**Product**
A driverless robot that fetches a loaded cart and tows it through a hospital, sold with its own two-tier cart.

**Who needs it, and why**
Hospitals move linen, meals and supplies by hand, also into isolation wards. They will run the robots themselves, and their own technicians will repair them.

**Volume and cost**
- 300 robots a year, each with one cart.
- Works cost: at most €11,000 for a robot and €700 for a cart.

**Work**
- 200 kg of goods at up to 1.4 m/s.
- 7 hours between charges: a third each towing, running empty and waiting.
- Picks up and leaves a cart unaided. Our navigation places the robot within 8 mm of its mark.
- Recharges unattended at a wall dock, with no live contacts away from it.
- Staff can also push the cart by hand.

**Size and mass**
- Robot and cart together: at most 950 mm long and 850 mm wide, castors included.
- Together they turn round within a 1.2 m circle, for lifts.
- Cart at most 1.35 m high, so that staff see over it.
- Each tier: at least 400 × 500 mm of flat floor.
- Robot at most 80 kg.

**Floors and loads**
- Ramps to 1:12 and dips to 10 mm, fully loaded.
- Stops from full speed within 0.8 m, fully loaded.
- Survives a 2,000 N level knock between cart and robot.

**Environment and safety**
- Indoors. Wiped daily with disinfectant; a cup spilled on top must not reach the electrics.
- ISO 3691-4, with people detected all round.

**Repair**
- One technician with hand tools changes the battery in 20 minutes, and a drive in two hours.

## Design

**What the train asks of the floor**

Robot, cart and goods weigh about 73 + 33 + 200 = 306 kg.

- Ramp of 1:12: 306 × 9.81 / 12 = 250 N, plus about 45 N of rolling drag, so 295 N.
- Stop at 1.5 m/s²: 306 × 1.5 = 459 N. From 1.4 m/s that takes 0.93 s and 0.65 m.

Grip decides the design. I assume a friction of 0.6. The robot alone puts about 238 N on each of two driven tyres, which gives 286 N of grip. That can neither climb the ramp nor stop the train within 0.8 m, so the cart has to lend the robot some weight.

**Where the robot goes**

| Layout | Result |
|---|---|
| Robot ahead of the cart | 820 + 656 = 1,476 mm long; the limit is 950 |
| Robot under the cart, lifting it clear | Fits, but 200 kg of goods stand on a 410 mm wheel track, and the lift must raise 2,290 N |
| Robot under the cart, coupled by pins that take part of its weight | 820 mm long; the cart keeps its own 670 mm castor track |

The third wins. The body is 480 wide and 385 high, under a cart with 410 mm clear. Two driven wheels stand at mid-length, with a castor near each corner. One steered wheel at one end, with fixed wheels at the other, would turn the train about a point away from its middle. Here the cart is centred over the driven wheels, and its castors sweep a circle of about 0.99 m.

**Keeping weight on the tyres**

Six wheels on a stiff frame would unload the middle pair in a dip. Springs strong enough for a full cart, 513 N a tyre, would push with 1,026 N, more than the empty robot's 714 N.

So each side has a rocker: drive wheel at one end, far castor at the other, pivot 78 mm along from the wheel. The near castors are fixed to the frame. The tyres then take 216 / 372 = 58% of any central load, with no springs to tune. Rubber buffers end the swing at 5° each way. The rocker is 12 mm aluminium. It swings on the 20 mm journals of a 25 mm axle, and its two plain bushes sit 51 mm apart, centre to centre, to take the wheel's side load.

**Pins that take part of the cart's weight**

Two 25 mm stainless pins stand 434 mm apart. One cart socket is round and takes the pull; the other is a slot and stops yaw. A single pin would let the cart swing round. The sockets' funnels open to 42 mm, so a pin catches 10 mm off its axis.

A pin meets its socket's roof after 60 mm. Its carriage goes on by up to 44 mm into a spring of 10 N/mm with 30 N preload: 30 + 440 = 470 N a pin. The two together would lift an empty 33 kg cart, so the control estimates the load from the wheel motors' current in the first slow metre and adds 2.2 mm per 10 kg of goods.

- Level: about 513 N a tyre (estimate), so 616 N of grip against 459 N.
- Dip of 10 mm: each pin loses 100 N, and a tyre 58 N.
- Crest of 1:12: 16 mm more compression brings a pin to 630 N. Even with both pins there, over 1,000 N stays on the cart's castors.

Each pin is raised by a Tr12 × 3 screw that locks itself. A 1.1 N m gearmotor gives 2π × 1.1 × 0.3 / 0.003 = 690 N before belt loss; 500 N is the rating. At 300 rpm the carriage moves at 15 mm/s. The motor stands beside the screw and drives it by belt, because a motor below it would not fit above the floor.

**Wheel drive**

The ramp asks 295 / 2 × 0.075 = 11.1 N m a wheel. A 1.27 N m servo through 16:1 at 90% gives 18.3 N m, and 3,000 rpm gives 1.47 m/s. A 20:1 box would stop at 1.18 m/s; 10:1 would leave only 11.4 N m. A right-angle gearbox lays the motor along the body.

Two 6004 bearings sit 24 mm apart, centre to centre. With 598 N on a tyre at a crest, the outer one takes 598 × 50 / 24 = 1.2 kN. A tyre that slips sideways adds 0.6 × 598 × 75 / 24 = 1.1 kN. The 2.3 kN together stay inside its static rating of about 5 kN.

**Pieces and processes at 300 a year**

| Pieces | Material | Process, and what it asks |
|---|---|---|
| Robot frame | S235, mostly 3 mm sheet | Laser, bend, weld, powder coat; pivot bosses reamed in line after welding |
| Deck plate | 6061, 8 mm | Laser, rout, drill |
| Waist plate, electronics tray | 5052, 5 and 3 mm | Laser, drill |
| Battery hatch | 5052, 3 mm | Laser, bend, weld |
| Rockers, bearing housings | 6061 | Milled; housings also turned |
| Wheels | 6061 hub, polyurethane tread | Turned, then tread cast on |
| Covers, cart trays and panels | ABS, 3 mm | Vacuum formed and routed; drafted walls, round corners |
| Cart frame | S235 tube, bar and sheet | Sawn or laser cut, welded, powder coat |
| Cart sockets, lift carriages | Acetal | Milled |

The cost aim rules out injection moulds for covers up to 760 mm long at this volume, and favours flat laser-cut sheet over a cast frame.

I buy motors, gearboxes, castors, bearings, battery, scanners, amplifiers and switches.

**Seeing, stopping and staying dry**

Two 270° safety scanners at opposite corners look out through a slot round the waist, 236 to 273 mm high. The cart's side rails end at 210 mm, below their view. To meet the standard's lying test body, the beams must run below 200 mm, those rails must move up out of their way, and one more scanner a side must see behind the cart's legs; room, above all over the rockers, their inputs at the safety relay, which has no socket free, and cost are to be worked out. A safety relay brakes the wheels, then after 1 s removes torque and closes the spring brakes.

Sponge gaskets seal the top cover round the pins, and wipers close on the pins themselves. The deck plate covers the control and power boards, except for their outer 12 mm.

**Cables**

Motor leads run in slack loops between the frame walls, so that the rockers can swing. Only the fan's and the cart reader's leads cross the battery hatch. Charging plates feed the pack through a diode, so they are dead off the dock.

**Building and repairing it**

Drives and pin units are built on the bench. The drives slide on to the pivot axle from the sides. The waist plate, lower covers and electronics tray follow, then the deck with its pins, the battery and the top cover.

The battery stands 24 mm through the electronics tray, so its hatch is a box 45 mm high, with the fan on top. To change the battery, remove twelve cover screws and four hatch screws, unplug the 11.3 kg pack, and lift it straight up. A drive comes off sideways with its rocker and castor once its side cover, pivot screw and leads are off.

**Check against the brief**

| Target | Verdict |
|---|---|
| 200 kg, 1.4 m/s | Met by calculation: 18.3 N m for 11.1; 1.47 m/s |
| 950 × 850 mm | Met: 820 over the stop buttons, 824 with castors turned outward |
| 1.2 m circle | Met: 0.99 m |
| Cart 1.35 m high | Met: 1,199 mm |
| 400 × 500 mm tiers | Met: about 446 × 572. Four screw heads stand 3.2 mm above the floor, so they and the stringers lie 211 mm from the middle line, which leaves 2 × (211 − 4.5) = 413 mm between washers; at 150 mm it would be 291. The lower floor spans 161 mm for this instead of 100, and needs a load test |
| Robot 80 kg | To be weighed: 72.8 kg estimated, and 72.8 + 1.6 = 74.4 kg with two more scanners |
| Ramps, dips | To be tested; about 428 N a tyre at a ramp's foot gives 514 N of grip for 295 |
| Stop in 0.8 m | 0.65 m of braking on the level, which leaves (0.8 − 0.65) / 1.4 = 0.1 s for scanner, relay and amplifiers to respond; their times are to be added up, and the stop tested. Missed at full speed down a 1:12 ramp |
| 2,000 N knock | To be tested |
| Unaided pick-up, 8 mm placing error | To be tested: 16 mm stay free beside a castor turned inward, and the funnels catch 10 mm, but the pins must then shift a loaded cart into line |
| 7 hours | Not shown, since the draw is an estimate: 0.9 × 24 V × 40 Ah / 100 W = 8.6 h when new, where 30 Ah would give 6.5 h. With two more scanners it is 864 Wh / 112 W = 7.7 h, and the pack is worn out at 7 × 112 / (0.9 × 24) = 36.3 Ah. The draw, and the fan's air through the 12 mm under the cart reader, are to be tested; above 864 / 7 = 123 W even a new pack is too small, and must grow |
| Unattended charging, dead contacts | To be tested |
| Pushing by hand | Met by calculation on the level: handle at 1,180 mm, and 45 × 233 / 306 = 34 N keeps a full cart rolling. Up a 1:12 ramp it takes 233 × 9.81 / 12 + 34 = 225 N, too much for one person to keep up; whether two may push there is still to be asked of the hospitals |
| Disinfectant, spills | To be tested |
| ISO 3691-4 | Missed: the beams pass over a person lying down, and the cart's legs shade part of the scanners' view; the rest to be tested |
| Repair times | To be tested |
| Cost | Not costed, so €11,000 and €700 are not shown; both sums must be worked out before release; formed covers, laser-cut frame and unsprung rockers serve it, two more scanners and a larger pack do not |

Trade-offs, of which the first stays open:

- Down a 1:12 ramp, (514 − 250) / 306 leaves 0.86 m/s² of braking. Speed there stays below 0.5 m/s, so that the train stands before the torque goes off after 1 s, even if friction is only (250 + 306 × 0.5) / 856 = 0.47. The robot slows to that before the crest, by its map. The safety relay must also stop it if a tilt sensor finds it faster on the ramp. A sensor fit for that duty, its place and its input are to be worked out, since all nine sockets of the relay are taken. The buyer has yet to say whether 0.5 m/s will do on such ramps.
- In a knock the hollow pin sees 2,000 × 65.5 / 757 = 173 MPa at its upper bush. That is close to the yield of soft 303 bar, so the pins are of 17-4PH H1025, which yields at about 1,000 MPa. The frame walls above the drive windows also need a load test.
- The cart's frame is 710 mm wide and 650 mm long, and stands 27 mm out from the lower panels on each side. On a frame 650 mm wide, the cart's castors would swing only about 2 mm clear of the robot's own; the width adds √(165² + 44²) − √(135² + 44²) = 29 mm.
- A parked cart's castor turned inward narrows the lane. On the narrower frame it would stand 242 − (305 − 77) = 14 mm in the robot's way; now 335 − 77 − 242 = 16 mm stay free beside the robot's screw heads, half for placing and half for skew, to be tested. The robot leaves each cart after a straight half metre, and looks with a depth camera before it enters.
- Towing without pause shortens the shift to about 6.6 hours (estimate), or 6 with two more scanners.

The model you see next has neither the lower beams, with their raised rails and two more scanners, nor the tilt sensor. Both hold up its release.

design.py (build123d, millimetres) builds the pieces and their assembly, and ends with product, the parts list, where each made piece names the folder of its shop programs. Its other words: bodies: what moves as one, the first standing still; joins: how the copies of a body hold; joints: a tree, each at 0 in the pose drawn; stops: copies that meet at the end of a range; couples: gears, screws, belts and cables; rolls: how it runs on the floor; springs: their two ends; cables: drawn only; order: each copy with the way it comes from, and how far; show: about six seconds of the product at work; along: threaded on before the wire is fixed; yearly: how many are made in a year; spec: the ratings, loads, sizes and flows of such a product; drives: what moves each axis; tools: tool points with their payload. Part 1 of 4:

FILE: design.py
"""Under-riding hospital cart tractor, with the two-tier cart that it tows. The near end, with the charging recess, is -y."""
import math

from build123d import *


# ---- Body
LENGTH, WIDTH, HEIGHT = 760, 480, 385
SKIN = 3  # wall of the ABS covers
SEAM = 0.5
TOP_Z, TOP_R, TOP_DRAFT, TOP_EDGE = 273, 52, 3.5, 7  # top cover: rim, corner, lean of the walls, edge
RAMP_W, RAMP_Y, RAMP_ANGLE, RAMP_FLARE = 230, 288, 3.5, 25  # a shallow ramp at each end of the deck
FACE_X, FACE_Y = WIDTH / 2 - 1, LENGTH / 2 - 1  # outer faces of the lower covers
SKIRT_Z, ARCH_Z, LEDGE_Z = 36, 123, 236
CORNER_X, CORNER_Y, CORNER_R = 192, 327, 25  # the chamfered corners
SKIRT_X, ARCH_X, SKIRT_R = 100, 171, 22
SKIRT_Y, ARCH_Y = 198, 228  # the side arches leave room for the cart's castors to swing
NOTCH_W, NOTCH_Z = 164, 62
LEDGE_DEEP, LEDGE_R, LEDGE_DRAFT = 79, 7, 3
END_SCREWS = [(x, 102) for x in (-93, 93)]  # x, z
LEDGE_SCREWS, LEDGE_PAD_T = [(x, -312) for x in (-60, 60)], 3  # x, y; a rubber pad fills the drafted ledge's rise
SIDE_SCREW_Y, SIDE_SCREW_Z = 193, (64, 184)
STOP_AT, STOP_HOLE = (-155, 184), 22.3  # IEC 60947-5-1, 22 mm panel hole
RANGER_X, RANGER_Z, RANGER_PITCH, RANGER_HOLE = 92, 163, 26, 18
RANGER_DEEP = 16  # from the cover's face to the back of the sensor
BUTTONS, BUTTON_HOLE = [(x, 219) for x in (127, 153, 179)], 12.2
LAMPS, LAMP_HOLE = [(x, 197) for x, _ in BUTTONS[::2]], 8.2
CAMERA_Z, CAMERA_SLOT = 215, (78, 18)  # far end
SWITCH_AT, SWITCH_HOLE, SWITCH_PITCH = (-STOP_AT[0], STOP_AT[1]), STOP_HOLE, 36  # far end
RELEASE_AT, SERVICE_AT, SERVICE_HOLE = (-30, 138), (30, 138), 16.2  # release key switch and GX16 charger socket, far end
SWITCH_NOTCH = (3.2, 13.7, 1.1)  # for the key switch's lug: width, reach from the axis, and corner
DECK_SCREWS = [(x, y) for x in (-179, 179) for y in (-270, 270)]
WELL_D, WELL_DEEP = 12, 5  # the corner screws lie sunk in the deck
COVER_BOSS_D, COVER_BOSS_H, COVER_BOSS_SEAT = 24, 4, 25
GASKET_T, GASKET_GAP, GASKET_D = 3, 2, 96  # EPDM sponge under the top cover, squeezed by a third
CUP_D, CUP_BODY, CUP_HOLE, CUP_H = 16, 12, 13.5, GASKET_GAP + SKIN + 1
AERIAL_X, AERIAL_D, AERIAL_FLANGE, AERIAL_PIP, AERIAL_PIP_R = -120, 92, 106, 2.5, 30
READER, READER_RIM, READER_H = (56, 114), 8, 26
SCANNER_AT, SCANNER_D, SCANNER_Z = (183, -325), 56, 241  # its optical head, in the waist
SCANNER_CASE, SCANNER_CHAMFER, SCANNER_TALL = 80, 15, 95  # its case stands inside the top cover
RECEIVER_AT, RECEIVER, RECEIVER_PITCH = (-12, -367), (68, 12, 8), 50

# ---- Frame
SHEET, BEND_R = 3, 3
FLOOR_Z = 25
FLOOR_TOP = FLOOR_Z + SHEET
NOSE_X, NOSE_Y, WING_X, WING_Y = 100, 350, 226, 215
WALL_X = 92  # inner face
WALL_OUT = WALL_X + SHEET
WAIST_T = 5
WAIST_TOP = LEDGE_Z - SKIN
WAIST_Z = WAIST_TOP - WAIST_T
WAIST_X, WAIST_Y, WAIST_OPEN_Y = 222, FACE_Y - SKIN - LEDGE_R, 272
RAIL_W, RAIL_T, RAIL_L = 25, 8, 560
RAIL_X, RAIL_Z = WALL_OUT + RAIL_W / 2, WAIST_Z - RAIL_T
BULKHEAD_Y, BULKHEAD_LIP = 206, 24
WINDOW_Y, WINDOW_Z = (-198, 40), 126  # the drive goes in through the wall
WEB_Y = WINDOW_Y[1] + 5  # a web between the walls, beside the rockers' pivot
DUCT_Y, DUCT_Z, DUCT_D = (150, 285), 180, 64  # cable ways in the walls
SHELF_T, SHELF_X, SHELF_Y = 6, 206, 330
END_PLATE_W, END_PLATE_Z, PRONG_Z = 210, (66, 114), 92
POST_Y, POST_AF, STUD_L, POST_TAP = 250, 22, 14, 18
BACKING, BACKING_T, BACKING_WINDOW, BACKING_HOLES = (72, 36, 78), 4, 50, [(x, 20) for x in (-20, 20)]  # behind the switches
WAIST_SCREW_Y, TRAY_POST_Y = 160, 70
DOWEL_Y, DOWEL_D, DOWEL_L = 205, 6, 12
TRAY_Z, TRAY_GAP = TOP_Z + 1, 5
TRAY_TOP = TRAY_Z + SHEET
SCANNER_H = SCANNER_Z + SCANNER_TALL - TRAY_TOP
HATCH, HATCH_WAY, HATCH_H = (182, 236), (176, 230), 45  # the battery stands through the tray here, and lifts out
HATCH_TOP = TRAY_TOP + HATCH_H
HATCH_TONGUE, HATCH_PITCH = (64, 268), (44, 252)
DECK_T, DECK_X, DECK_Y, DECK_WINDOW = 8, 205, 286, (190, 276)  # hatch and battery pass through the window
DECK_TOP = HEIGHT - SKIN - GASKET_GAP
DECK_Z = DECK_TOP - DECK_T
AERIAL_CARRIER, AERIAL_PITCH, AERIAL_T = (54, 148), 132, 1.5  # a plastic strip across the deck's slot
CORE_X, CORE_Y, CORE_R, DIFFUSER_T = 165, 295, 33, 2  # the lit wall inside the waist
DIFFUSER_TABS, TAB_W, TAB_SLOT = (30, 220), 20, 5
LIGHT, LIGHT_PITCH, LIGHT_X, LIGHT_Y = (180, 16), 168, 134, 283
BOARD_T, BOARD_HOLE = 1.6, 3.2

# ---- Castors
CASTOR_X, CASTOR_Y, CASTOR_TURN = 170, 294, 20
CASTOR_D, CASTOR_W, CASTOR_H, CASTOR_TRAIL, CASTOR_HUB = 75, 40, 100, 25, 46
CASTOR_HEAD, STEM, STEM_L, FORK_T, RACE_D, RACE_H, AXLE_D = 44, 12, 25, 2.5, 50, 9, 8

# ---- Rockers and drive modules
# The near castors are bolted to the frame. On each side a rocker carries the drive and the far castor, so all six wheels follow the floor,
# and the body keeps its height under load. The tyres bear 58% of what the body and the pins put on, over sills and ramps as on the level:
# 238 N each running empty, and under a full cart 513 N, or 428 N at the foot of a 1:12 ramp
TRACK, WHEEL_D, WHEEL_W, HUB_D = 410, 150, 30, 132
AXLE_Z = WHEEL_D / 2
PIVOT_Y, PIVOT_Z, ROCK = 78, 116, 5  # degrees each way; the foot or crest of a 1:12 ramp takes 3.8
CARRIER_X, CARRIER_T, CARRIER_R, CARRIER_SINK, CARRIER_SINK_D = 176, 12, 44, 5.5, 10  # the rocker's plate: its inner face first
DRIVE_TILT = 2  # the motors rise toward the near end, and clear the floor at full rock
ARM_END, ARM_SCREW_Y, CASTOR_BLOCK, CASTOR_BLOCK_Y = 280, (236, 253, 270), (30, 85, 45), 225
ARM_GAP, BUFFER_D, BUFFER_T, STOP_PLATE, STOP_PLATE_X = 64, 18, 3, (26, 20, 6), 169  # the arm swings between two rubber buffers
PIVOT_D, PIVOT_SHOULDER, PIVOT_FLOAT, PIVOT_TAP = 25, 112, 0.2, 18  # one axle through both walls
BOSS_D, BOSS_L, BOSS_BORE, BOSS_SCREW_Z = 40, 16, PIVOT_D + 0.03, 10
PIVOT_BUSH_D, PIVOT_BUSH_OD, PIVOT_BUSH_L, PIVOT_BUSH_FLANGE, PIVOT_BUSH_T = 20, 23, 20, 30, 1.5  # 1.5 kN at most, of 24 kN
SLEEVE_D, SLEEVE_L, SLEEVE_FLANGE, SLEEVE_FLANGE_T, SLEEVE_PCD = 32, 71, 60, 10, 46
SLEEVE_X = PIVOT_SHOULDER + PIVOT_BUSH_T
PIVOT_END = SLEEVE_X + SLEEVE_L + PIVOT_BUSH_T + PIVOT_FLOAT
PIVOT_WASHER = (24, 8.4, 2)
FLANGE, FLANGE_PCD, PILOT_D = 60, 70, 50  # the 60 mm servo flange
GEARBOX_X, MOTOR_X, MOTOR_Y, MOTOR_L, GEAR_RATIO = 117, 52, 48, 134, 16
OUTPUT_D, OUTPUT_L, OUTPUT_KEY = 14, 27, 5
BEARING_D, BEARING_OD, BEARING_W, BEARING_GAP = 20, 42, 12, 12  # 6004
HOUSING_L, HOUSING_SPIGOT, HOUSING_LIP = CARRIER_X - GEARBOX_X, 11, 2
BEARING_Z = HOUSING_L + HOUSING_SPIGOT - HOUSING_LIP - 2 * BEARING_W - BEARING_GAP  # from the gearbox's face, as are the next
SOCKET_Z, SOCKET_D = 5, 26
HUB_Z = BEARING_Z + 2 * BEARING_W + BEARING_GAP
HUB_L, HUB_NOSE, HUB_BOSS, HUB_RIM = 29, 5, 40, 116
SHAFT_END = HUB_Z + HUB_L - 0.5
KEY_W, KEY_L, KEY_DEEP, KEY_Z = 6, 20, 3.5, HUB_Z + 14  # DIN 6885
CLIP_T, CLIP_GROOVE, CLIP_SLOT = 1.75, 44.5, 1.85  # DIN 472
AMPLIFIER, AMPLIFIER_PITCH, AMPLIFIER_Z = (116, 76, 32), (106, 60), 176

# ---- Coupling pins
# A pin rises into its socket as far as the roof; the rest of the stroke goes into its long spring, which lays part of the cart's weight
# on the robot. The crest of a 1:12 ramp takes 16 of the give that is left, and brings a pin to 630 N: the cart stays on its castors
PIN_Y, PIN_D, PIN_SEATED, PIN_PRESSED, PIN_GIVE = 217, 25, 60, 44, 64
PIN_STROKE = PIN_SEATED + PIN_PRESSED
PIN_L, PIN_TIP, PIN_FLANGE, PIN_FLANGE_T, PIN_BORE, PIN_BORE_L = 195, 1.5, 45, 10, 21, 134
PIN_Z = HEIGHT - PIN_L
BEZEL_D, BEZEL_SEAT, BEZEL_PCD = 39.9, 40, 70
GUIDE_D, GUIDE_T, GUIDE_BARREL = 90, 12, 42
GUIDE_Z = PIN_Z + PIN_FLANGE_T + PIN_STROKE + 1
BUSH_OD, BUSH_L, WIPER_OD, WIPER_T, WIPER_DEEP = 28, 20, 33, 5, 7  # the lip lies below the tip's chamfer
LIFT_TURN, LIFT_ROD, LIFT_LINK, LINK_TURN = 90, 33, 17, 70  # the module's angle; its rods and shoulder screws from the axis
CARRIAGE, TARGET_X, TARGET_TAP = (88, PIN_FLANGE, 16), -22, 11  # a steel screw in the carriage's side trips its sensors
CARRIAGE_Z = PIN_Z - PIN_GIVE - CARRIAGE[2]
LIFT_FOOT, LIFT_ROD_HEAD, ROD_D, ROD_TAP = 88, 16, 12, 14
LIFT_ROD_L, LIFT_ROD_RUN = DECK_Z - GUIDE_T - LIFT_FOOT, PIN_Z - PIN_GIVE + PIN_STROKE - LIFT_FOOT  # its shoulder is the upper stop
THRUST_BLOCK, THRUST_R, THRUST_RELIEF, THRUST_FLOAT = (88, 52, 18), 22, 37, 0.1  # holds a 6004, which takes the screw's load both ways
THRUST_Z = LIFT_FOOT - SHEET - THRUST_BLOCK[2]
THRUST_SEAT = THRUST_BLOCK[2] - BEARING_W - THRUST_FLOAT
LEAD_D, LEAD, LEAD_L, JOURNAL_D, JOURNAL_FLAT, JOURNAL_L = 12, 3, 132, 8, 3, 13
NUT_D, NUT_FLANGE, NUT_PITCH = 18, (36, 20, 5), 27
COUPLING_D, COUPLING_NOSE, COUPLING_HEAD, CROSS_PIN_D, CROSS_PIN_L, CROSS_PIN_Z = 25, 3, 15, 3, 24, 6  # the pin's place is from the top
COUPLING_L, COUPLING_Z = COUPLING_NOSE + BEARING_W + COUPLING_HEAD, THRUST_Z + THRUST_SEAT - COUPLING_NOSE
STUB_L, STUB_FLAT_L = 28, 22  # the coupling's stub, for a pulley
SHAFT_CLIP_T, SHAFT_CLIP_GROOVE, SHAFT_CLIP_SLOT = 1.2, 19, 1.3  # DIN 471
SHAFT_CLIP = (2.6, 4, 4, 3.6, 2)  # its back, the lugs' height and width, their gap, the plier holes
PIN_SPRING_D, PIN_SPRING_WIRE, PIN_SPRING_COILS, PIN_SPRING_FREE = 20.5, 3.5, 31, 201  # 30 N as fitted, 10 N/mm: 470 N under a full cart
GEARMOTOR_D, GEARMOTOR_L, GEARMOTOR_BOSS, GEARMOTOR_PCD, GEARMOTOR_SHAFT = 42, 120, 25, 35, 22
# The gearmotor stands beside the screw, and turns it by an HTD 3M belt of 65 teeth, 1:1
BELT_PITCH, BELT_TEETH, BELT_W, BELT_BACK, PULLEY_TEETH = 3, 65, 9, 1.2, 30
BELT_SPAN = (BELT_TEETH - PULLEY_TEETH) * BELT_PITCH / 2
PULLEY_D, PULLEY_FACE, PULLEY_FLANGE, PULLEY_FLANGE_T, PULLEY_HUB, PULLEY_HUB_L = 27.9, 10.3, 32, 1.2, 20, 7.5
MOTOR_PLATE_W, MOTOR_PLATE_T, MOTOR_PLATE_SLOT = 50, 4, 10  # it slides on the rods' screws, to tighten the belt
PULLEY_Z = THRUST_Z - MOTOR_PLATE_T - 1
SENSOR_Y, SENSOR_L, SENSOR_FACE = 30, 20, PIN_FLANGE / 2 + 0.8  # a 2 mm sensor is sure of stainless steel to 1.1
CART_SINK = 1  # a full cart stands so much lower on its tyres
# x, z: the carriage down, the carriage up, and the middle of the pin's flange when the pin is seated under a full cart
SENSORS = [(TARGET_X, CARRIAGE_Z + CARRIAGE[2] / 2 - 2), (TARGET_X, CARRIAGE_Z + CARRIAGE[2] / 2 + PIN_STROKE + 2),
    (0, PIN_Z + PIN_FLANGE_T / 2 + PIN_SEATED - CART_SINK)]
UPRIGHT_SPAN, UPRIGHT_Z = (-31, 9), 296

# ---- Battery and electrics
BATTERY, BATTERY_Z = (170, 224, 167), 134
GRIP_POCKET, GRIP_BAR = (76, 110, 36), (18, 10)  # the sunk carrying handle
PLUG_POCKET, BATTERY_PLUG, PLUG_NOSE = (120, 34, 67), (70, 22, 22), (58, 14, 10)  # so deep that the leads pass under the tray
PLUG_GRIP = 0.05  # the plug's nose is a push fit in its socket
PAD, PAD_PITCH = (40, 40, 24), (124, 104)  # foam under the hatch, squeezed by a quarter: about 50 N each
CHARGE_BLOCK, CHARGE_Y, CHARGE_PITCH, CHARGE_FEET = (160, 20, 38), -325, 100, 136
CHARGE_PLATES, CHARGE_PLATE_W, CHARGE_PLATE_T = ((120, 10), (118, 28)), 14, 2  # length, height in the block
SPEAKER_Y, SPEAKER_PITCH = 305, 42
CAMERA, CAMERA_PITCH = (90, 25, 26), 45
CAMERA_Y = FACE_Y - SKIN - SEAM - CAMERA[1] / 2
PIN_WELL = (164, 100)  # a pin module goes down through it with all its leads
GROMMETS, GROMMET_HOLE = [(x, y) for x in (-66, 66) for y in (-140, 140)], 35
FAN, FAN_T, FAN_PITCH, FAN_BORE = 60, 25, 50, 57
STANDOFF_D, STANDOFF_L = 4.2, 10
# Units on the tray: place, size, pitch of the screws in their feet
FOOT_T, FOOT_L = 3, 12
UNITS = {
    "Computer": ((-172, 10), (100, 160, 52), (70, 160 + FOOT_L)),
    "Router": ((-175, 180), (80, 100, 26), (0, 100 + FOOT_L)),
    "Converter": ((-175, -295), (76, 100, 34), (0, 100 + FOOT_L)),
    "Safety relay": ((180, 250), (76, 180, 30), (0, 180 + FOOT_L)),
}
CONTACTORS, CONTACTOR_D, CONTACTOR_H, CONTACTOR_PITCH = [(x, -20) for x in (134, 194)], 40, 56, 54
FUSE_AT, FUSE_BOX, FUSE_PITCH = (184, 85), (44, 70, 24), 44 + FOOT_L
CONTROL_AT, CONTROL_BOARD, CONTROL_PITCH = (-162, -150), (110, 120), (100, 110)
POWER_AT, POWER_BOARD, POWER_PITCH = (162, -150), (110, 120), (100, 110)
SOCKET_PITCH = 19
# Keyed connectors, from the middle of their board
CONTROL_PLUGS = {
    **{name: (47, y) for name, y in {"near pin": -34, "near rangers": -16, "lights": -3, "right drive": 14, "left drive": 30}.items()},
    **{name: (x, 52) for name, x in {"computer": 37, "battery": 24, "far pin": 5, "far rangers": -12, "reader": -28}.items()},
    "panel": (22, -52), "receiver": (-3, -52), "supply": (-47, 20),
}
POWER_PLUGS = {
    "battery plus": (-45, 25.6), "battery minus": (-45, 18.4), "dock plus": (-45, -20), "dock minus": (-45, -25), "charge": (8, -8),
    "converter": (-24, 51), "safety": (-7.5, 52), "fan": (11, 52), "control": (28, 52), "service": (-2, -50), "release": (30, -51),
}
LIGHT_PLUG = 72
BRACKET_W, BRACKET_H, BRACKET_FOOT = 60, 48, 36
BRACKET_FEET, BRACKET_EYES = [(-12, 66), (12, 66), (0, 57)], [(x, 36) for x in (-20, 20)]

# ---- Blind rivet nut M6 and tube plug 50 x 25, as sold
RIVET_NUT_HOLE = 9
RIVET_NUT_D = 6  # thread
RIVET_NUT_BODY = 8.9  # body diameter
RIVET_NUT_HEAD = 13  # head diameter
RIVET_NUT_HT = 1.5  # head thickness
RIVET_NUT_L = 15.5  # whole length before setting
RIVET_NUT_TL = 6.5  # threaded length, at the far end
RIVET_NUT_NECK = 7.2  # bore of the thin-walled neck
TUBE_PLUG_A = 50  # tube outside, longer side or diameter
TUBE_PLUG_B = 25  # tube outside, shorter side or diameter
TUBE_PLUG_ROUND = 0  # 1 for a round tube, 0 for a square or flat one
TUBE_PLUG_R = 4  # corner radius of the tube, outside
TUBE_PLUG_WALL = 2  # wall of the tube in which the plug is drawn; set it to the tube's own wall
TUBE_PLUG_CAP = 0  # 1 for a cap over the tube, 0 for a plug inside
TUBE_PLUG_HEAD = 5  # thickness of the end that shows
TUBE_PLUG_DEEP = 17  # depth in the tube, or length over it
TUBE_PLUG_SKIN = 1.6  # wall thickness of the plug's sleeve or of the cap

# ---- The cart, which the robot tows: a welded frame of steel tube, and two formed trays in white panels
CART_AWAY, CART_TURN = 1190, -6  # where it waits
CART_SIDE, CART_WIDE, CART_Z = 650, 710, 410  # its apron's length and width, and the clear height under it
TUBE_WALL, APRON_WALL, VENT_D = 2, 1.5, 4
APRON, LEG, LEG_Y, LEG_FOOT = (40, 80), (40, 40), 250, 6
CART_TOP, CART_INSIDE = CART_Z + APRON[1], CART_SIDE - 2 * APRON[0]
LEG_X = (CART_WIDE - LEG[0]) / 2  # the castors swing right round, clear of the robot's covers and castors, and of its lane
CART_CASTOR_D, CART_CASTOR_W, CART_CASTOR_H, CART_TRAIL, CART_HUB = 100, 32, 135, 25, 38
LEG_Z = CART_CASTOR_H + LEG_FOOT
SIDE_RAIL, SIDE_RAIL_Z, SIDE_RAIL_L = (20, 40), 190, 2 * LEG_Y - LEG[1]  # ties the legs on each side, below the scan plane
UPRIGHT, UPRIGHT_X, UPRIGHT_FOOT, UPRIGHT_TOP = (25, 50), 257, 425, (1162, 1112)
UPRIGHT_Y = (CART_INSIDE - UPRIGHT[1]) / 2
TUB, TUB_H, TUB_R, TUB_EDGE, TUB_DRAFT, TUB_FLANGE = (480, 606), 104, 28, 12, 3, (548, 640)
TUB_Z = (CART_TOP, 993)
SLAT, STRINGER_X, SLAT_Y = (20, 20), 211, (-210, -70, 70, 210)  # under the trays; the screws leave 413 of clear floor
BEARER, BEARER_L = (6, 25), 2 * UPRIGHT_Y + 30  # the upper slats' flat bars
BEARER_X, BEARER_Z = UPRIGHT_X - UPRIGHT[0] / 2 - RIVET_NUT_HT - BEARER[0], TUB_Z[1] - SLAT[1] + BEARER[1] / 2
PANEL_SEAM_X, PANEL_Y, PANEL_R, PANEL_LIP = 252, CART_SIDE / 2 + SKIN, 7, 20
BOND = 0.15  # adhesive between a tray's flange and the panels' lips
TUB_BRIM, PANEL_TOP = TUB_H - SKIN, TUB_H - SKIN - BOND  # from a tray's underside, as are the next
SHOULDER_KNEE, SHOULDER_R, SHOULDER_BROW = 52, 30, 282  # the lower side panels lean in above the knee
BULGE_X, BULGE = 280, 7  # the upper ones bulge
CAP, CAP_Z, CAP_R, HANDLE_D, HANDLE_Z = (42, 66, 67), 1132, 6, 22, 1180
CAP_PLAY, CAP_SCREW_Z, CAP_SINK_D, CAP_SINK, CAP_LEAD, HANDLE_SEAT = 0.5, 1147, 8.5, 3, 0.8, 30
GRAB_RAIL, GRAB_RAIL_X, GRAB_EDGE, GRAB_FOOT, GRAB_PITCH, GRAB_TAP = (430, 10, 30), 263, 2, 53, 344, 12
BEAM, SOCKET, SOCKET_FIXING, SOCKET_SINK = (80, 40), (60, 90, 40), (40, 68), (11, 7)
SOCKET_HOLE, SOCKET_SLOT, SOCKET_ROOF = 26, 12, HEIGHT + PIN_SEATED - CART_Z
SOCKET_LEAD, SOCKET_ANGLE = 14, 30  # a funnel that catches a pin 10 off its axis
TAG_D, TAG_T = 50, 3  # the cart's RFID tag, over the robot's reader

# ---- Metric threads and screws
PITCH = {3: 0.5, 4: 0.7, 5: 0.8, 6: 1, 8: 1.25, 12: 1.75}
CORE = {3: 2.5, 4: 3.3, 5: 4.2, 6: 5, 8: 6.8, 12: 10.2}
CLEAR = {3: 3.4, 4: 4.5, 5: 5.5, 6: 6.6, 8: 9, 12: 13}
CLINCH_HOLE = 5.4  # for an M4 self-clinching nut
LOCK_NUTS = {6: (10, 5.2, 7), 12: (18, 10.8, 14.4)}  # across the flats, height of the hexagon, whole height
HEADS = {  # diameter, height, key
    "ISO4762": {3: (5.5, 3, 2.5), 4: (7, 4, 3), 5: (8.5, 5, 4), 6: (10, 6, 5), 8: (13, 8, 6)},
    "ISO7380": {3: (5.7, 1.65, 2), 4: (7.6, 2.2, 2.5), 5: (9.5, 2.75, 3), 6: (10.5, 3.3, 4), 8: (14, 4.4, 5)},
    "ISO10642": {3: (6.72, 1.86, 2), 4: (8.96, 2.48, 2.5), 5: (11.2, 3.1, 3), 6: (13.44, 3.72, 4), 8: (17.92, 4.96, 5)},
    "ISO4026": {4: (4, 0, 2), 6: (6, 0, 3)},
}

UP, DOWN, RIGHT, LEFT, NEAR, FAR = (0, 0, 1), (0, 0, -1), (1, 0, 0), (-1, 0, 0), (0, -1, 0), (0, 1, 0)
BASE, HANG = (Align.CENTER, Align.CENTER, Align.MIN), (Align.CENTER, Align.CENTER, Align.MAX)
CUT = Mode.SUBTRACT
ENDS = (Rot(0, 0, 0), Rot(0, 0, 180))  # covers, scanners and pins repeat at half a turn


def tan(degrees):
    return math.tan(math.radians(degrees))


def grid(pitch, centre=(0, 0)):
    """The corners of a rectangle of holes; two holes if one pitch is 0."""
    return sorted({(centre[0] + i * pitch[0] / 2, centre[1] + j * pitch[1] / 2) for i in (-1, 1) for j in (-1, 1)})


def ring(diameter, count, first=0):
    turns = [math.radians(first + k * 360 / count) for k in range(count)]
    return [(diameter / 2 * math.cos(a), diameter / 2 * math.sin(a)) for a in turns]


def opposite(points):
    """The points, then the same at half a turn."""
    return [*points, *((-x, -y) for x, y in points)]


def at(x, y, z, way=UP):
    """A place whose z points along way."""
    return Plane((x, y, z), x_dir=FAR if way[0] else RIGHT, z_dir=way).location


def turned(*corners):
    """A half section (r, z), to revolve about z."""
    with BuildSketch(Plane.XZ) as section:
        with BuildLine():
            Polyline(*corners, close=True)
        make_face()
    return section.sketch


def bent(plane, thickness, radius, *corners):
    """The section of bent sheet, by the corners of its middle line."""
    with BuildSketch(plane) as section:
        with BuildLine():
            FilletPolyline(*corners, radius=radius + thickness / 2)
        trace(line_width=thickness)
    return section.sketch


def drill_depth(size, depth):
    return depth + math.ceil(3 * PITCH[size])


def blind_thread(size, depth):
    """A tapped hole and the drilled end under it, down from the current locations."""
    Cylinder(size / 2, depth, align=HANG, mode=CUT)
    Cylinder(CORE[size] / 2, drill_depth(size, depth), align=HANG, mode=CUT)


def countersunk(size):
    CounterSinkHole(CLEAR[size] / 2, HEADS["ISO10642"][size][0] / 2, counter_sink_angle=90)


def holes(diameter, points):
    with Locations(*points):
        Circle(diameter / 2, mode=CUT)


# Hole patterns that two pieces share
POSTS = grid((2 * RAIL_X, 2 * POST_Y))
WAIST_SCREWS, TRAY_POSTS = grid((2 * RAIL_X, 2 * WAIST_SCREW_Y)), grid((2 * RAIL_X, 2 * TRAY_POST_Y))
PINS = opposite([(0, -PIN_Y)])
DOWELS, HATCH_SCREWS, AERIAL_SCREWS = opposite([(RAIL_X, DOWEL_Y)]), grid(HATCH_PITCH), grid((0, AERIAL_PITCH), (AERIAL_X, 0))
SLEEVE_HOLES, BEZEL_HOLES, GUIDE_HOLES = ring(SLEEVE_PCD, 4, 45), ring(BEZEL_PCD, 4), ring(BEZEL_PCD, 4, 45)
BEZEL_SCREWS, HOUSING_SCREWS = [opposite([(x, y - PIN_Y) for x, y in points]) for points in (BEZEL_HOLES, GUIDE_HOLES)]
RANGER_EYES = [(side * RANGER_X + x, RANGER_Z) for side in (-1, 1) for x, _ in grid((RANGER_PITCH, 0))]
FLANGE_HOLES = ring(FLANGE_PCD, 4, 45)
LIGHTS = [end * place for end in ENDS for place in (Pos(0, -LIGHT_Y, WAIST_TOP), Pos(LIGHT_X, 0, WAIST_TOP) * Rot(0, 0, 90))]
LIGHT_SCREWS = opposite(grid((LIGHT_PITCH, 0), (0, -LIGHT_Y)) + grid((0, LIGHT_PITCH), (LIGHT_X, 0)))
SCANNERS = [end * Pos(*SCANNER_AT, TRAY_TOP) * Rot(0, 0, 45) for end in ENDS]
SCANNER_FEET = [tuple((place * Pos(*p)).position)[:2] for place in SCANNERS for p in BRACKET_FEET]
STANDOFFS = grid(CONTROL_PITCH, CONTROL_AT) + grid(POWER_PITCH, POWER_AT)
UNIT_SCREWS = [p for place, _, pitch in UNITS.values() for p in grid(pitch, place)] + [p for place in CONTACTORS
    for p in grid((0, CONTACTOR_PITCH), place)] + grid((FUSE_PITCH, 0), FUSE_AT)
CHARGE_SCREWS = [p for _, z in CHARGE_PLATES for p in grid((CHARGE_PITCH, 0), (0, z))]
UPRIGHTS, TUB_SCREWS = grid((2 * UPRIGHT_X, 2 * UPRIGHT_Y)), grid((2 * STRINGER_X, 2 * SLAT_Y[-1]))


# ---- Covers
def top_body(inset=0, below=0):
    """The top cover's outside, or with inset its inside, from the rim up."""
    grow, high = below * tan(TOP_DRAFT) - inset, HEIGHT - TOP_Z - inset
    with BuildPart() as body:
        with BuildSketch(Plane.XY.offset(-below)):
            RectangleRounded(WIDTH + 2 * grow, LENGTH + 2 * grow, TOP_R + grow)
        extrude(amount=high + below, taper=TOP_DRAFT)
        for way in (-1, 1):
            with BuildSketch(Plane((0, way * RAMP_Y, high), x_dir=(-way, 0, 0), z_dir=(0, way, -tan(RAMP_ANGLE)))):
                half = RAMP_W / 2 + inset * tan(RAMP_FLARE / 2)
                Polygon((-half, 0), (half, 0), (half + 20, 20 * tan(RAMP_FLARE)), (-half - 20, 20 * tan(RAMP_FLARE)), align=None)
            extrude(amount=LENGTH / 2, mode=CUT)
        walls = [face for face in body.faces() if abs(face.normal_at().Z) < 0.5]
        fillet([edge for face in walls for edge in face.edges() if edge.bounding_box().min.Z > high / 2], TOP_EDGE - inset)
    return body.part


def top_openings():
    with BuildSketch() as openings:
        for diameter, points in ((BEZEL_SEAT + 1, PINS), (CUP_HOLE, BEZEL_SCREWS), (WELL_D, DECK_SCREWS), (AERIAL_D + 0.5, [(AERIAL_X, 0)])):
            with Locations(*points):
                Circle(diameter / 2)
        RectangleRounded(READER[0] + 1, READER[1] + 1, 6.5)
    return openings.sketch


def make_top_cover():
    with BuildPart() as cover:
        add(top_body())
        add(top_body(SKIN, 1), mode=CUT)
        extrude(top_openings(), amount=HEIGHT, mode=CUT)
    return cover.part


def side_body(inset=0, more=0):
    """The right side cover's outside or inside; more carries it on past its trimmed edges."""
    slope = (FACE_Y - CORNER_Y) / (FACE_X - CORNER_X)
    x0, x1 = CORNER_X + SEAM - more, FACE_X - inset
    y0, y1 = (CORNER_Y + (FACE_X - x) * slope - inset * math.hypot(1, slope) for x in (x0, x1))
    with BuildPart() as body:
        with BuildSketch(Plane.XY.offset(SKIRT_Z - more)) as plan:
            Polygon((x0, -y0), (x1, -y1), (x1, y1), (x0, y0), align=None)
            fillet(plan.vertices().group_by(Axis.X)[-1], CORNER_R - inset)
        extrude(amount=LEDGE_Z + more)
        split(bisect_by=Plane((WAIST_X + 5, 0, LEDGE_Z - inset), z_dir=(tan(LEDGE_DRAFT), 0, 1)), keep=Keep.BOTTOM)
        fillet([edge for edge in body.faces().sort_by(Axis.Z)[-1].edges() if edge.center().X > x0 + 1], LEDGE_R + SKIN - inset)
    return body.part


def side_arches():
    """What is trimmed off a side cover round the castors, in y and z."""
    with BuildSketch() as arches:
        Polygon((0, 0), (0, SKIRT_Z), (SKIRT_Y, SKIRT_Z), (ARCH_Y, ARCH_Z), (FACE_Y + 20, ARCH_Z), (FACE_Y + 20, 0), align=None)
        fillet([v for v in arches.vertices() if SKIRT_Y - 1 < v.X < ARCH_Y + 1], SKIRT_R)
        mirror(about=Plane.YZ)
    return arches.sketch


SIDE_SCREWS = [(y, z) for y in (-SIDE_SCREW_Y, SIDE_SCREW_Y) for z in SIDE_SCREW_Z]
SIDE_HOLE, SIDE_WASHER = 6.5, (9, 4.1, 1)  # slots and rubber washers let the plastic grow under the heads


def make_side_cover():
    with BuildPart() as cover:
        add(side_body())
        add(side_body(SKIN, 1), mode=CUT)
        Box(WIDTH, 2 * (FACE_Y - 2), HEIGHT, align=BASE, mode=Mode.INTERSECT)  # blunts the edges at the seams
        with BuildSketch(Plane.YZ):
            add(side_arches())
            with Locations(*SIDE_SCREWS):
                SlotOverall(SIDE_HOLE, CLEAR[4])
        extrude(amount=WIDTH, mode=CUT)
    return cover.part


def ledge_point(deep, inset):
    """y and z in the near ledge, deep behind the face and inset under the top. It rises inward from the waist plate's edge."""
    return deep - FACE_Y, LEDGE_Z - inset + (deep - FACE_Y + WAIST_Y) * tan(LEDGE_DRAFT)


def end_cover(notch, openings):
    """An end cover, drawn at the near end; openings lie in x and z."""
    with BuildPart() as cover:
        corner, edge = [ledge_point(deep, SKIN / 2) for deep in (SKIN / 2, LEDGE_DEEP)]
        extrude(bent(Plane.YZ, SKIN, LEDGE_R, (corner[0], SKIRT_Z), corner, edge), amount=CORNER_X, both=True)
        with BuildSketch(Plane.XZ) as skirt:
            Polygon((0, SKIRT_Z), (SKIRT_X, SKIRT_Z), (ARCH_X, ARCH_Z), (CORNER_X + 1, ARCH_Z), (CORNER_X + 1, TOP_Z), (0, TOP_Z), align=None)
            fillet([v for v in skirt.vertices() if abs(v.X - SKIRT_X) < 1], SKIRT_R)
            fillet([v for v in skirt.vertices() if abs(v.X - ARCH_X) < 1], 5)
            mirror(about=Plane.YZ)
            if notch:
                RectangleRounded(NOTCH_W, 2 * NOTCH_Z, 2, mode=CUT)
            holes(CLEAR[4], END_SCREWS)
            holes(RANGER_HOLE, RANGER_EYES)
            add(openings, mode=CUT)
        extrude(amount=LENGTH, mode=Mode.INTERSECT)
        with Locations(*[(x, y, LEDGE_Z) for x, y in LEDGE_SCREWS]):
            Hole(CLEAR[4] / 2)
    return cover.part


def make_near_cover():
    with BuildSketch() as openings:
        for diameter, points in ((STOP_HOLE, [STOP_AT]), (BUTTON_HOLE, BUTTONS), (LAMP_HOLE, LAMPS)):
            with Locations(*points):
                Circle(diameter / 2)
    return end_cover(True, openings.sketch)


FAR_STOP_AT, FAR_SWITCH_AT = (-STOP_AT[0], STOP_AT[1]), (-SWITCH_AT[0], SWITCH_AT[1])  # as seen from the far end
SWITCH_SCREWS = grid((SWITCH_PITCH, 0), FAR_SWITCH_AT)


def make_far_cover():
    with BuildSketch() as openings:
        for diameter, points in ((STOP_HOLE, [FAR_STOP_AT]), (SWITCH_HOLE, [FAR_SWITCH_AT, RELEASE_AT]), (CLEAR[4], SWITCH_SCREWS),
                (SERVICE_HOLE, [SERVICE_AT])):
            with Locations(*points):
                Circle(diameter / 2)
        with Locations(RELEASE_AT):
            RectangleRounded(*SWITCH_NOTCH, align=(Align.CENTER, Align.MIN))
        with Locations((0, CAMERA_Z)):
            SlotOverall(*CAMERA_SLOT)
    return end_cover(False, openings.sketch)


def make_diffuser():
    x, y, high = CORE_X - DIFFUSER_T / 2, CORE_Y - DIFFUSER_T / 2, TRAY_Z - WAIST_TOP - 0.4
    with BuildPart() as diffuser:
        extrude(bent(Plane.XY, DIFFUSER_T, CORE_R, (-x, -1), (-x, -y), (x, -y), (x, -1)), amount=high, dir=UP)
        with Locations(*[(side * x, -tab) for side in (-1, 1) for tab in DIFFUSER_TABS]):
            Box(DIFFUSER_T, TAB_W, WAIST_T - 1, align=HANG)
    return diffuser.part


def make_cover_cup():
    """Takes the screw's pull, and sets how far the cover squeezes the sponge."""
    sink, bore, neck = HEADS["ISO10642"][5][0] / 2, CLEAR[5] / 2, GASKET_GAP + SKIN
    with BuildPart() as cup:
        revolve(turned((bore, 0), (CUP_BODY / 2, 0), (CUP_BODY / 2, neck), (CUP_D / 2, neck), (CUP_D / 2, CUP_H - 0.4), (CUP_D / 2 - 0.4, CUP_H),
            (sink, CUP_H), (bore, CUP_H - sink + bore)), Axis.Z)
    return cup.part


def make_pin_gasket():
    """Self-adhesive; seals the cover round a pin's housing and its four screws."""
    with BuildPart() as gasket:
        with BuildSketch():
            Circle(GASKET_D / 2)
            holes(BEZEL_SEAT, [(0, 0)])
            holes(CUP_BODY, BEZEL_HOLES)
        extrude(amount=GASKET_T)
    return gasket.part


COVER_BOSS_Z, AERIAL_Z = HEIGHT - SKIN - COVER_BOSS_H, HEIGHT - 2 * SKIN
WELL_HOLE = 5  # lets the plastic grow round an M4 screw


def make_cover_boss():
    """Cemented under a corner hole of the top cover, it is the floor of that hole, and stands in a seat of the deck plate."""
    floor = HEIGHT - WELL_DEEP - COVER_BOSS_Z
    with BuildPart() as boss:
        revolve(turned((WELL_HOLE / 2, 0), (COVER_BOSS_D / 2, 0), (COVER_BOSS_D / 2, COVER_BOSS_H), (WELL_D / 2, COVER_BOSS_H), (WELL_D / 2, floor),
            (WELL_HOLE / 2, floor)), Axis.Z)
    return boss.part


def aerial_pip(inset=0):
    """The outside or the inside of the dome in the middle of the aerial's cap."""
    with BuildPart() as pip:
        with Locations((0, 0, SKIN + AERIAL_PIP - AERIAL_PIP_R)):
            Sphere(AERIAL_PIP_R - inset)
        split(bisect_by=Plane.XY)
    return pip.part


def make_aerial_cap():
    """Its rim is solvent-cemented under the top cover all round, so the dish is tight."""
    with BuildPart() as cap:
        Cylinder(AERIAL_FLANGE / 2, SKIN, align=BASE)
        add(aerial_pip())
        add(aerial_pip(SKIN), mode=CUT)
    return cap.part


def make_aerial_carrier():
    """Holds the aerial under its cap, on the deck plate, so that the top cover comes off without it."""
    with BuildPart() as carrier:
        with BuildSketch():
            RectangleRounded(*AERIAL_CARRIER, 6)
            holes(CLEAR[4], grid((0, AERIAL_PITCH)))
            Circle(5, mode=CUT)  # for the lead and its plug
        extrude(amount=SKIN)
    return carrier.part


# ---- Frame
CHARGE_BLOCK_SCREWS, SPEAKER_SCREWS = grid((CHARGE_FEET, 0), (0, CHARGE_Y)), grid((SPEAKER_PITCH, SPEAKER_PITCH), (0, SPEAKER_Y))


def make_floor():
    with BuildPart() as floor:
        with BuildSketch() as plan:
            Rectangle(2 * NOSE_X, 2 * NOSE_Y + 8)
            Rectangle(2 * WING_X, 2 * WING_Y)
            with Locations(*opposite([(WING_X, 0)])):
                Rectangle(2 * (WING_X - CARRIER_X + 4), WHEEL_D - 4, mode=CUT)
            fillet(plan.vertices(), 5)
            holes(CLEAR[5], CHARGE_BLOCK_SCREWS)
            holes(3, SPEAKER_SCREWS)
            with Locations((0, SPEAKER_Y)), GridLocations(8, 0, 5, 1):
                SlotOverall(28, 4, rotation=90, mode=CUT)
            with Locations(*opposite([(-10, -110)])), GridLocations(14, 0, 6, 1):  # the cooling air leaves here
                SlotOverall(110, 7, rotation=90, mode=CUT)
        extrude(amount=SHEET)
    return floor.part


AMPLIFIER_SCREWS = grid(AMPLIFIER_PITCH, (0, AMPLIFIER_Z))
DUCTS = [(side * y, DUCT_Z) for y in DUCT_Y for side in (-1, 1)]


def make_wall():
    with BuildPart() as wall:
        with BuildSketch(Plane.YZ):
            with Locations((0, (FLOOR_TOP + WAIST_Z) / 2)):
                Rectangle(2 * NOSE_Y, WAIST_Z - FLOOR_TOP)
            with Locations((0, (END_PLATE_Z[0] + 4 + PRONG_Z) / 2)):  # prongs for the end plates
                Rectangle(2 * (FACE_Y - SKIN - SHEET), PRONG_Z - END_PLATE_Z[0] - 4)
            with Locations((0, RANGER_Z)):  # and behind the ultrasonic sensors, so that a finger can't push them in
                Rectangle(2 * (FACE_Y - RANGER_DEEP - 1), 14)
            with Locations((sum(WINDOW_Y) / 2, 0)):
                RectangleRounded(WINDOW_Y[1] - WINDOW_Y[0], 2 * WINDOW_Z, 10, mode=CUT)
            holes(PIVOT_D + 1, [(PIVOT_Y, PIVOT_Z)])
            holes(DUCT_D, DUCTS)
            with Locations(*[(y - math.copysign(DUCT_D / 2 + 10, y), z) for y, z in DUCTS]):  # the leads are tied here; ties left out
                SlotOverall(9, 4, rotation=90, mode=CUT)
            holes(CLINCH_HOLE, AMPLIFIER_SCREWS)
        extrude(amount=SHEET)
    return wall.part


RAIL_HOLES = [(size, side * y) for size, y in ((8, POST_Y), (8, TRAY_POST_Y), (6, WAIST_SCREW_Y)) for side in (-1, 1)]


def make_rail():
    with BuildPart() as rail:
        Box(RAIL_W, RAIL_L, RAIL_T, align=BASE)
        for size, y in RAIL_HOLES:
            with Locations((0, y)):
                Hole(size / 2)
        with Locations((0, DOWEL_Y)):
            Hole(DOWEL_D / 2)
    return rail.part


BULKHEAD_Z, BULKHEAD_DUCT = (FLOOR_TOP + RAIL_Z) / 2, (135, 56)
ARM_SLOT = ARM_GAP + 2 * (BUFFER_T + STOP_PLATE[2])


def make_bulkhead():
    """The same either way up; its lip carries the side cover."""
    x, y = FACE_X - SKIN - SHEET / 2, BULKHEAD_Y + SHEET / 2
    with BuildPart() as bulkhead:
        extrude(bent(Plane.XY, SHEET, BEND_R, (WALL_OUT, y), (x, y), (x, BULKHEAD_Y + SHEET - BULKHEAD_LIP)),
            amount=BULKHEAD_Z - FLOOR_TOP, both=True)
        with Locations(*[at(BULKHEAD_DUCT[0], y, side * BULKHEAD_DUCT[1], FAR) for side in (-1, 1)]):
            Hole(15)
        with Locations(*[at(x, SIDE_SCREW_Y, z - BULKHEAD_Z, RIGHT) for z in SIDE_SCREW_Z]):
            Hole(CLINCH_HOLE / 2)
    return bulkhead.part


def make_slotted_bulkhead():
    """The rocker's arm passes through it, and goes in from the side."""
    with BuildPart() as bulkhead:
        add(make_bulkhead())
        with BuildSketch(Plane.XZ):
            with Locations((STOP_PLATE_X - BEND_R, 0)):
                RectangleRounded(WIDTH / 2, ARM_SLOT, BEND_R, align=(Align.MIN, Align.CENTER))
        extrude(amount=-LENGTH / 2, mode=CUT)
    return bulkhead.part


def make_stop_plate():
    with BuildPart() as plate:
        Box(*STOP_PLATE, align=BASE)
    return plate.part


BOSS_SCREW = at(BOSS_D / 2, 0, BOSS_SCREW_Z, RIGHT)


def make_pivot_boss():
    """Welded on a wall; both are reamed in line afterwards."""
    with BuildPart() as boss:
        Cylinder(BOSS_D / 2, BOSS_L, align=BASE)
        Hole(BOSS_BORE / 2)
        with Locations(BOSS_SCREW):
            Cylinder(3, BOSS_D / 2, align=HANG, mode=CUT)
    return boss.part


def make_castor_shelf():
    y = BULKHEAD_Y + SHEET
    with BuildPart() as shelf:
        with BuildSketch() as plan:
            Polygon((WALL_OUT, y), (SHELF_X, y), (SHELF_X, SHELF_Y), (WALL_OUT, SHELF_Y), align=None)
            fillet(plan.vertices().group_by(Axis.X)[-1].sort_by(Axis.Y)[-1], 12)
            holes(CLEAR[STEM], [(CASTOR_X, CASTOR_Y)])
        extrude(amount=SHELF_T)
    return shelf.part


def make_end_plate():
    with BuildPart() as plate:
        with BuildSketch(Plane.XZ):
            with Locations((0, sum(END_PLATE_Z) / 2)):
                RectangleRounded(END_PLATE_W, END_PLATE_Z[1] - END_PLATE_Z[0], 4)
            holes(CLINCH_HOLE, END_SCREWS)
        extrude(amount=SHEET)
    return plate.part


def make_battery_tray():
    y = BATTERY[1] / 2 + BEND_R + SHEET / 2
    with BuildPart() as tray:
        extrude(bent(Plane.YZ, SHEET, BEND_R, (-y, 22), (-y, -SHEET / 2), (y, -SHEET / 2), (y, 22)), amount=WALL_X, both=True)
        with GridLocations(0, 110, 1, 2):
            Hole(40)
    return tray.part


def make_cross_web():
    """Leads the wheels' side load from the pivot into the floor."""
    with BuildPart() as web:
        with BuildSketch(Plane.XZ):
            Rectangle(2 * WALL_X, BATTERY_Z - SHEET - FLOOR_TOP)
            holes(50, grid((WALL_X, 0)))  # for the cooling air
        extrude(amount=-SHEET)
    return web.part


def make_switch_backing():
    """Hangs under the waist plate, and takes the blow of a palm off the cover."""
    wide, deep, high = BACKING
    middle = BACKING_T / 2
    with BuildPart() as backing:
        extrude(bent(Plane.YZ, BACKING_T, BACKING_T, (middle, -high), (middle, -middle), (deep, -middle)), amount=wide / 2, both=True)
        with BuildSketch(Plane.XZ):
            with Locations((0, STOP_AT[1] - WAIST_Z)):
                RectangleRounded(BACKING_WINDOW, BACKING_WINDOW, 4)
        extrude(amount=-BACKING_T, mode=CUT)
        with Locations(*BACKING_HOLES):
            Hole(2)
    return backing.part


CAMERA_SCREWS = grid((CAMERA_PITCH, 0), (0, CAMERA_Y))

BACKINGS = [ENDS[k] * Pos(x, SKIN + SEAM - FACE_Y, WAIST_Z) for k, (x, _) in ((0, STOP_AT), (1, FAR_STOP_AT), (1, FAR_SWITCH_AT))]
BACKING_SCREWS = [tuple((place * Pos(*p)).position)[:2] for place in BACKINGS for p in BACKING_HOLES]


def make_waist_plate():
    with BuildPart() as plate:
        with BuildSketch() as plan:
            Rectangle(2 * WAIST_X, 2 * WAIST_Y)
            chamfer(plan.vertices(), 38)
            RectangleRounded(2 * WALL_X - 4, 2 * WAIST_OPEN_Y, 15, mode=CUT)
            holes(CLEAR[8], POSTS + TRAY_POSTS)
            holes(CLEAR[6], WAIST_SCREWS)
            holes(DOWEL_D + 0.3, DOWELS[:1])
            with Locations(DOWELS[1]):  # points at the other dowel
                SlotOverall(DOWEL_D + 3, DOWEL_D + 0.3, rotation=math.degrees(math.atan2(DOWEL_Y, RAIL_X)), mode=CUT)
            holes(4, opposite(LEDGE_SCREWS))
            holes(3, LIGHT_SCREWS)
            with Locations(*[p for tab in DIFFUSER_TABS for p in grid((2 * CORE_X - TAB_SLOT, 2 * tab))]):  # the diffusers spring outward in these
                Rectangle(TAB_SLOT, TAB_W + 1, mode=CUT)
        extrude(amount=WAIST_T)
        for size, points in ((4, BACKING_SCREWS), (3, CAMERA_SCREWS)):
            with Locations(*[(x, y, WAIST_T) for x, y in points]):
                countersunk(size)
    return plate.part


def post(length):
    """Hexagon bar with an M8 stud below and an M8 hole above."""
    with BuildPart() as bar:
        with BuildSketch():
            RegularPolygon(POST_AF / 2, 6, major_radius=False)
        extrude(amount=length)
        revolve(turned((0, 0), (0, -STUD_L), (3, -STUD_L), (4, 1 - STUD_L), (4, -2.5), (3.1, -2.5), (3.1, 0)), Axis.Z)
        with Locations((0, 0, length)):
            blind_thread(8, POST_TAP)
    return bar.part


def make_waist_post():
    return post(TRAY_Z - WAIST_TOP)


def make_deck_post():
    return post(DECK_Z - TRAY_TOP)


RECEIVER_SCREWS, FAN_SCREWS = grid((RECEIVER_PITCH, 0), RECEIVER_AT), grid((FAN_PITCH, FAN_PITCH))


def make_electronics_tray():
    """Closes the top cover from below; the cooling air comes in round its edge."""
    with BuildPart() as tray:
        with BuildSketch():
            RectangleRounded(WIDTH - 2 * TRAY_GAP, LENGTH - 2 * TRAY_GAP, TOP_R - TRAY_GAP)
            with Locations(*PINS):
                RectangleRounded(*PIN_WELL, 8, mode=CUT)
            holes(SCANNER_D + 1, opposite([SCANNER_AT]))
            holes(GROMMET_HOLE, GROMMETS)
            RectangleRounded(*HATCH_WAY, 6, mode=CUT)
            holes(CLEAR[8], POSTS + TRAY_POSTS + [RECEIVER_AT])
            holes(CLEAR[8], opposite(LEDGE_SCREWS))  # for the key
            holes(CLEAR[4], SCANNER_FEET)
            holes(CLINCH_HOLE, UNIT_SCREWS + HATCH_SCREWS)
            holes(STANDOFF_D, STANDOFFS)
            holes(CLEAR[3], RECEIVER_SCREWS)
        extrude(amount=SHEET)
    return tray.part


def make_battery_hatch():
    """A box of bent sheet with welded ends and feet. It holds the battery down by its pads, and carries the fan, which blows down over the
    battery and the motors."""
    x, top, foot = (HATCH[0] - SHEET) / 2, HATCH_H - SHEET / 2, (HATCH_TONGUE[1] - HATCH[1]) / 2
    with BuildPart() as hatch:
        extrude(bent(Plane.XZ, SHEET, BEND_R, (-x, 0), (-x, top), (x, top), (x, 0)), amount=HATCH[1] / 2, both=True)
        with Locations(*grid((0, HATCH[1] - SHEET))):
            Box(HATCH_WAY[0], SHEET, HATCH_H - SHEET, align=BASE)
        with Locations(*grid((0, HATCH[1] + foot))):
            Box(HATCH_TONGUE[0], foot, SHEET, align=BASE)
        Hole(FAN_BORE / 2)
        for diameter, points in ((CLINCH_HOLE, FAN_SCREWS), (CLEAR[4], HATCH_SCREWS)):
            with Locations(*points):
                Hole(diameter / 2)
    return hatch.part


def make_deck_plate():
    """Closed over the boards."""
    with BuildPart() as deck:
        with BuildSketch():
            RectangleRounded(2 * DECK_X, 2 * DECK_Y, 12)
            holes(BEZEL_SEAT, PINS)
            holes(5, BEZEL_SCREWS)
            holes(4, AERIAL_SCREWS + DECK_SCREWS)
            RectangleRounded(*DECK_WINDOW, 8, mode=CUT)
            with Locations((AERIAL_X / 2, 0)):  # the aerial lies clear of metal
                SlotCenterToCenter(-AERIAL_X, AERIAL_FLANGE + 4, mode=CUT)
        extrude(amount=DECK_T)
        with Locations(*[(x, y, COVER_BOSS_Z - DECK_Z) for x, y in DECK_SCREWS]):
            Cylinder(COVER_BOSS_SEAT / 2, DECK_T, align=BASE, mode=CUT)
        for size, points in ((8, POSTS), (6, HOUSING_SCREWS)):
            with Locations(*[(x, y, DECK_T) for x, y in points]):
                countersunk(size)
    return deck.part


def make_scanner_bracket():
    y = SCANNER_CASE / 2 + SHEET / 2
    with BuildPart() as bracket:
        extrude(bent(Plane.YZ, SHEET, BEND_R, (y, BRACKET_H), (y, SHEET / 2), (SCANNER_CASE / 2 + BRACKET_FOOT, SHEET / 2)),
            amount=BRACKET_W / 2, both=True)
        with Locations(*BRACKET_FEET):
            Hole(CLINCH_HOLE / 2)
        with Locations(*[at(x, y, z, FAR) for x, z in BRACKET_EYES]):
            Hole(CLEAR[4] / 2)
    return bracket.part


CHARGE_TAP, CHARGE_NUT = 14, (7, 3)
LIVE_SCREWS = CHARGE_SCREWS[1::2]  # a nut on each side of the block, so that no contact is pressed through plastic


def make_charge_block():
    """Lies on its back: x across, y up the robot, z toward the dock."""
    wide, deep, high = CHARGE_BLOCK
    with BuildPart() as block:
        Box(wide, high, deep, align=(Align.CENTER, Align.MIN, Align.MAX))
        with Locations(*CHARGE_SCREWS):
            Hole(CLEAR[3] / 2)
        with Locations(*LIVE_SCREWS):
            Cylinder(CHARGE_NUT[0] / 2, CHARGE_NUT[1], align=HANG, mode=CUT)
        with Locations(*[(x, y, -CHARGE_NUT[1]) for x, y in LIVE_SCREWS]):  # the drill's point
            Cone(0, CHARGE_NUT[0] / 2, CHARGE_NUT[0] / 2 / tan(59), align=HANG, mode=CUT)
        with Locations(*[at(x, 0, -deep / 2, NEAR) for x, _ in CHARGE_BLOCK_SCREWS]):
            blind_thread(5, CHARGE_TAP)
    return block.part


def charge_plate(length):
    with BuildPart() as plate:
        with BuildSketch():
            RectangleRounded(length, CHARGE_PLATE_W, 3)
            holes(CLEAR[3], grid((CHARGE_PITCH, 0)))
        extrude(amount=CHARGE_PLATE_T)
    return plate.part


def make_minus_plate():
    return charge_plate(CHARGE_PLATES[0][0])


def make_plus_plate():
    return charge_plate(CHARGE_PLATES[1][0])


def board(size, pitch):
    with BuildPart() as blank:
        with BuildSketch():
            Rectangle(*size)
            holes(BOARD_HOLE, grid(pitch))
        extrude(amount=BOARD_T)
    return blank.part


def make_control_board():
    return board(CONTROL_BOARD, CONTROL_PITCH)


def make_power_board():
    return board(POWER_BOARD, POWER_PITCH)


def make_light_board():
    return board(LIGHT, (LIGHT_PITCH, 0))


# ---- Rockers: z points outward, and y is up
def make_pivot_axle():
    r, journal = PIVOT_D / 2, (PIVOT_BUSH_D - 0.06) / 2  # h9 when plated
    with BuildPart() as axle:
        revolve(turned((0, 0), (r, 0), (r, PIVOT_SHOULDER - 0.3), (r - 0.3, PIVOT_SHOULDER), (journal, PIVOT_SHOULDER), (journal, PIVOT_END - 0.8),
            (journal - 0.8, PIVOT_END), (0, PIVOT_END)), Axis.Z)
        with Locations((0, 0, PIVOT_END)):
            blind_thread(8, PIVOT_TAP)
        mirror(about=Plane.XY)
    return axle.part


SLEEVE_SEAT = CARRIER_X - SLEEVE_X


def make_pivot_sleeve():
    """Sets the two bushes far apart, so that they take the wheels' side load as well as their weight."""
    r, bore, big, back = (SLEEVE_D - 0.04) / 2, PIVOT_BUSH_OD / 2, SLEEVE_FLANGE / 2, SLEEVE_SEAT - SLEEVE_FLANGE_T
    with BuildPart() as sleeve:
        revolve(turned((bore + 0.5, 0), (r - 0.5, 0), (r, 0.5), (r, back), (big, back), (big, SLEEVE_SEAT), (r, SLEEVE_SEAT), (r, SLEEVE_L - 0.5),
            (r - 0.5, SLEEVE_L), (bore + 0.5, SLEEVE_L), (bore, SLEEVE_L - 0.5), (bore, 0.5)), Axis.Z)
        with Locations(*SLEEVE_HOLES):
            Hole(CLEAR[6] / 2)
    return sleeve.part


# From the wheel's axis
PIVOT = (PIVOT_Y, PIVOT_Z - AXLE_Z)
PIVOT_HOLES, DRIVE_HOLES = [(PIVOT[0] + x, PIVOT[1] + y) for x, y in SLEEVE_HOLES], ring(FLANGE_PCD, 4, 45 - DRIVE_TILT)
ARM_HOLES = [(y, CASTOR_H + CASTOR_BLOCK[2] / 2 - AXLE_Z) for y in ARM_SCREW_Y]


def arm_edge(side, along):
    """The arm tapers by the angle that it rocks, so each edge lands flat on its buffer."""
    buffer = BULKHEAD_Z + side * ARM_GAP / 2 - PIVOT_Z
    return along, PIVOT[1] + buffer / math.cos(math.radians(ROCK)) - side * (along - PIVOT_Y) * tan(ROCK)


def make_right_rocker():
    with BuildPart() as rocker:
        with BuildSketch() as outline:
            SlotCenterPoint((PIVOT[0] / 2, PIVOT[1] / 2), PIVOT, 2 * CARRIER_R)
            Polygon(arm_edge(-1, PIVOT_Y), arm_edge(-1, ARM_END), arm_edge(1, ARM_END), arm_edge(1, PIVOT_Y), align=None)
            fillet([v for v in outline.vertices() if PIVOT_Y < v.X < ARM_END - 1 and v.Y > 10], 30)
            fillet(outline.vertices().group_by(Axis.X)[-1], 3)
            Circle(PILOT_D / 2, mode=CUT)
            holes(SLEEVE_D, [PIVOT])
            holes(6, PIVOT_HOLES)
            holes(CLEAR[8], ARM_HOLES)
        extrude(amount=CARRIER_T)
        with Locations(*[(x, y, CARRIER_T) for x, y in DRIVE_HOLES]):
            CounterBoreHole(CLEAR[5] / 2, CARRIER_SINK_D / 2, CARRIER_SINK)
    return rocker.part


def make_left_rocker():
    with BuildPart() as rocker:
        add(make_right_rocker())
        mirror(about=Plane.YZ, mode=Mode.REPLACE)
    return rocker.part


# From the castor's stem, half way up the block
REBATE_X, REBATE_Y = CARRIER_X - CASTOR_X, ARM_END - CASTOR_Y
BLOCK_SCREWS = [at(REBATE_X, y - CASTOR_Y, 0, RIGHT) for y in ARM_SCREW_Y]


def make_castor_block():
    """The same either way up. The arm lies in its rebate, and butts against the shoulder."""
    wide, long, high = CASTOR_BLOCK
    with BuildPart() as block:
        with Locations((0, CASTOR_BLOCK_Y - CASTOR_Y)):
            Box(wide, long, high, align=(Align.CENTER, Align.MIN, Align.CENTER))
        with Locations((REBATE_X, REBATE_Y)):
            Box(wide, long, high, align=(Align.MIN, Align.MAX, Align.CENTER), mode=CUT)
        Hole(STEM / 2)
        with Locations(*BLOCK_SCREWS):
            Hole(4)
    return block.part
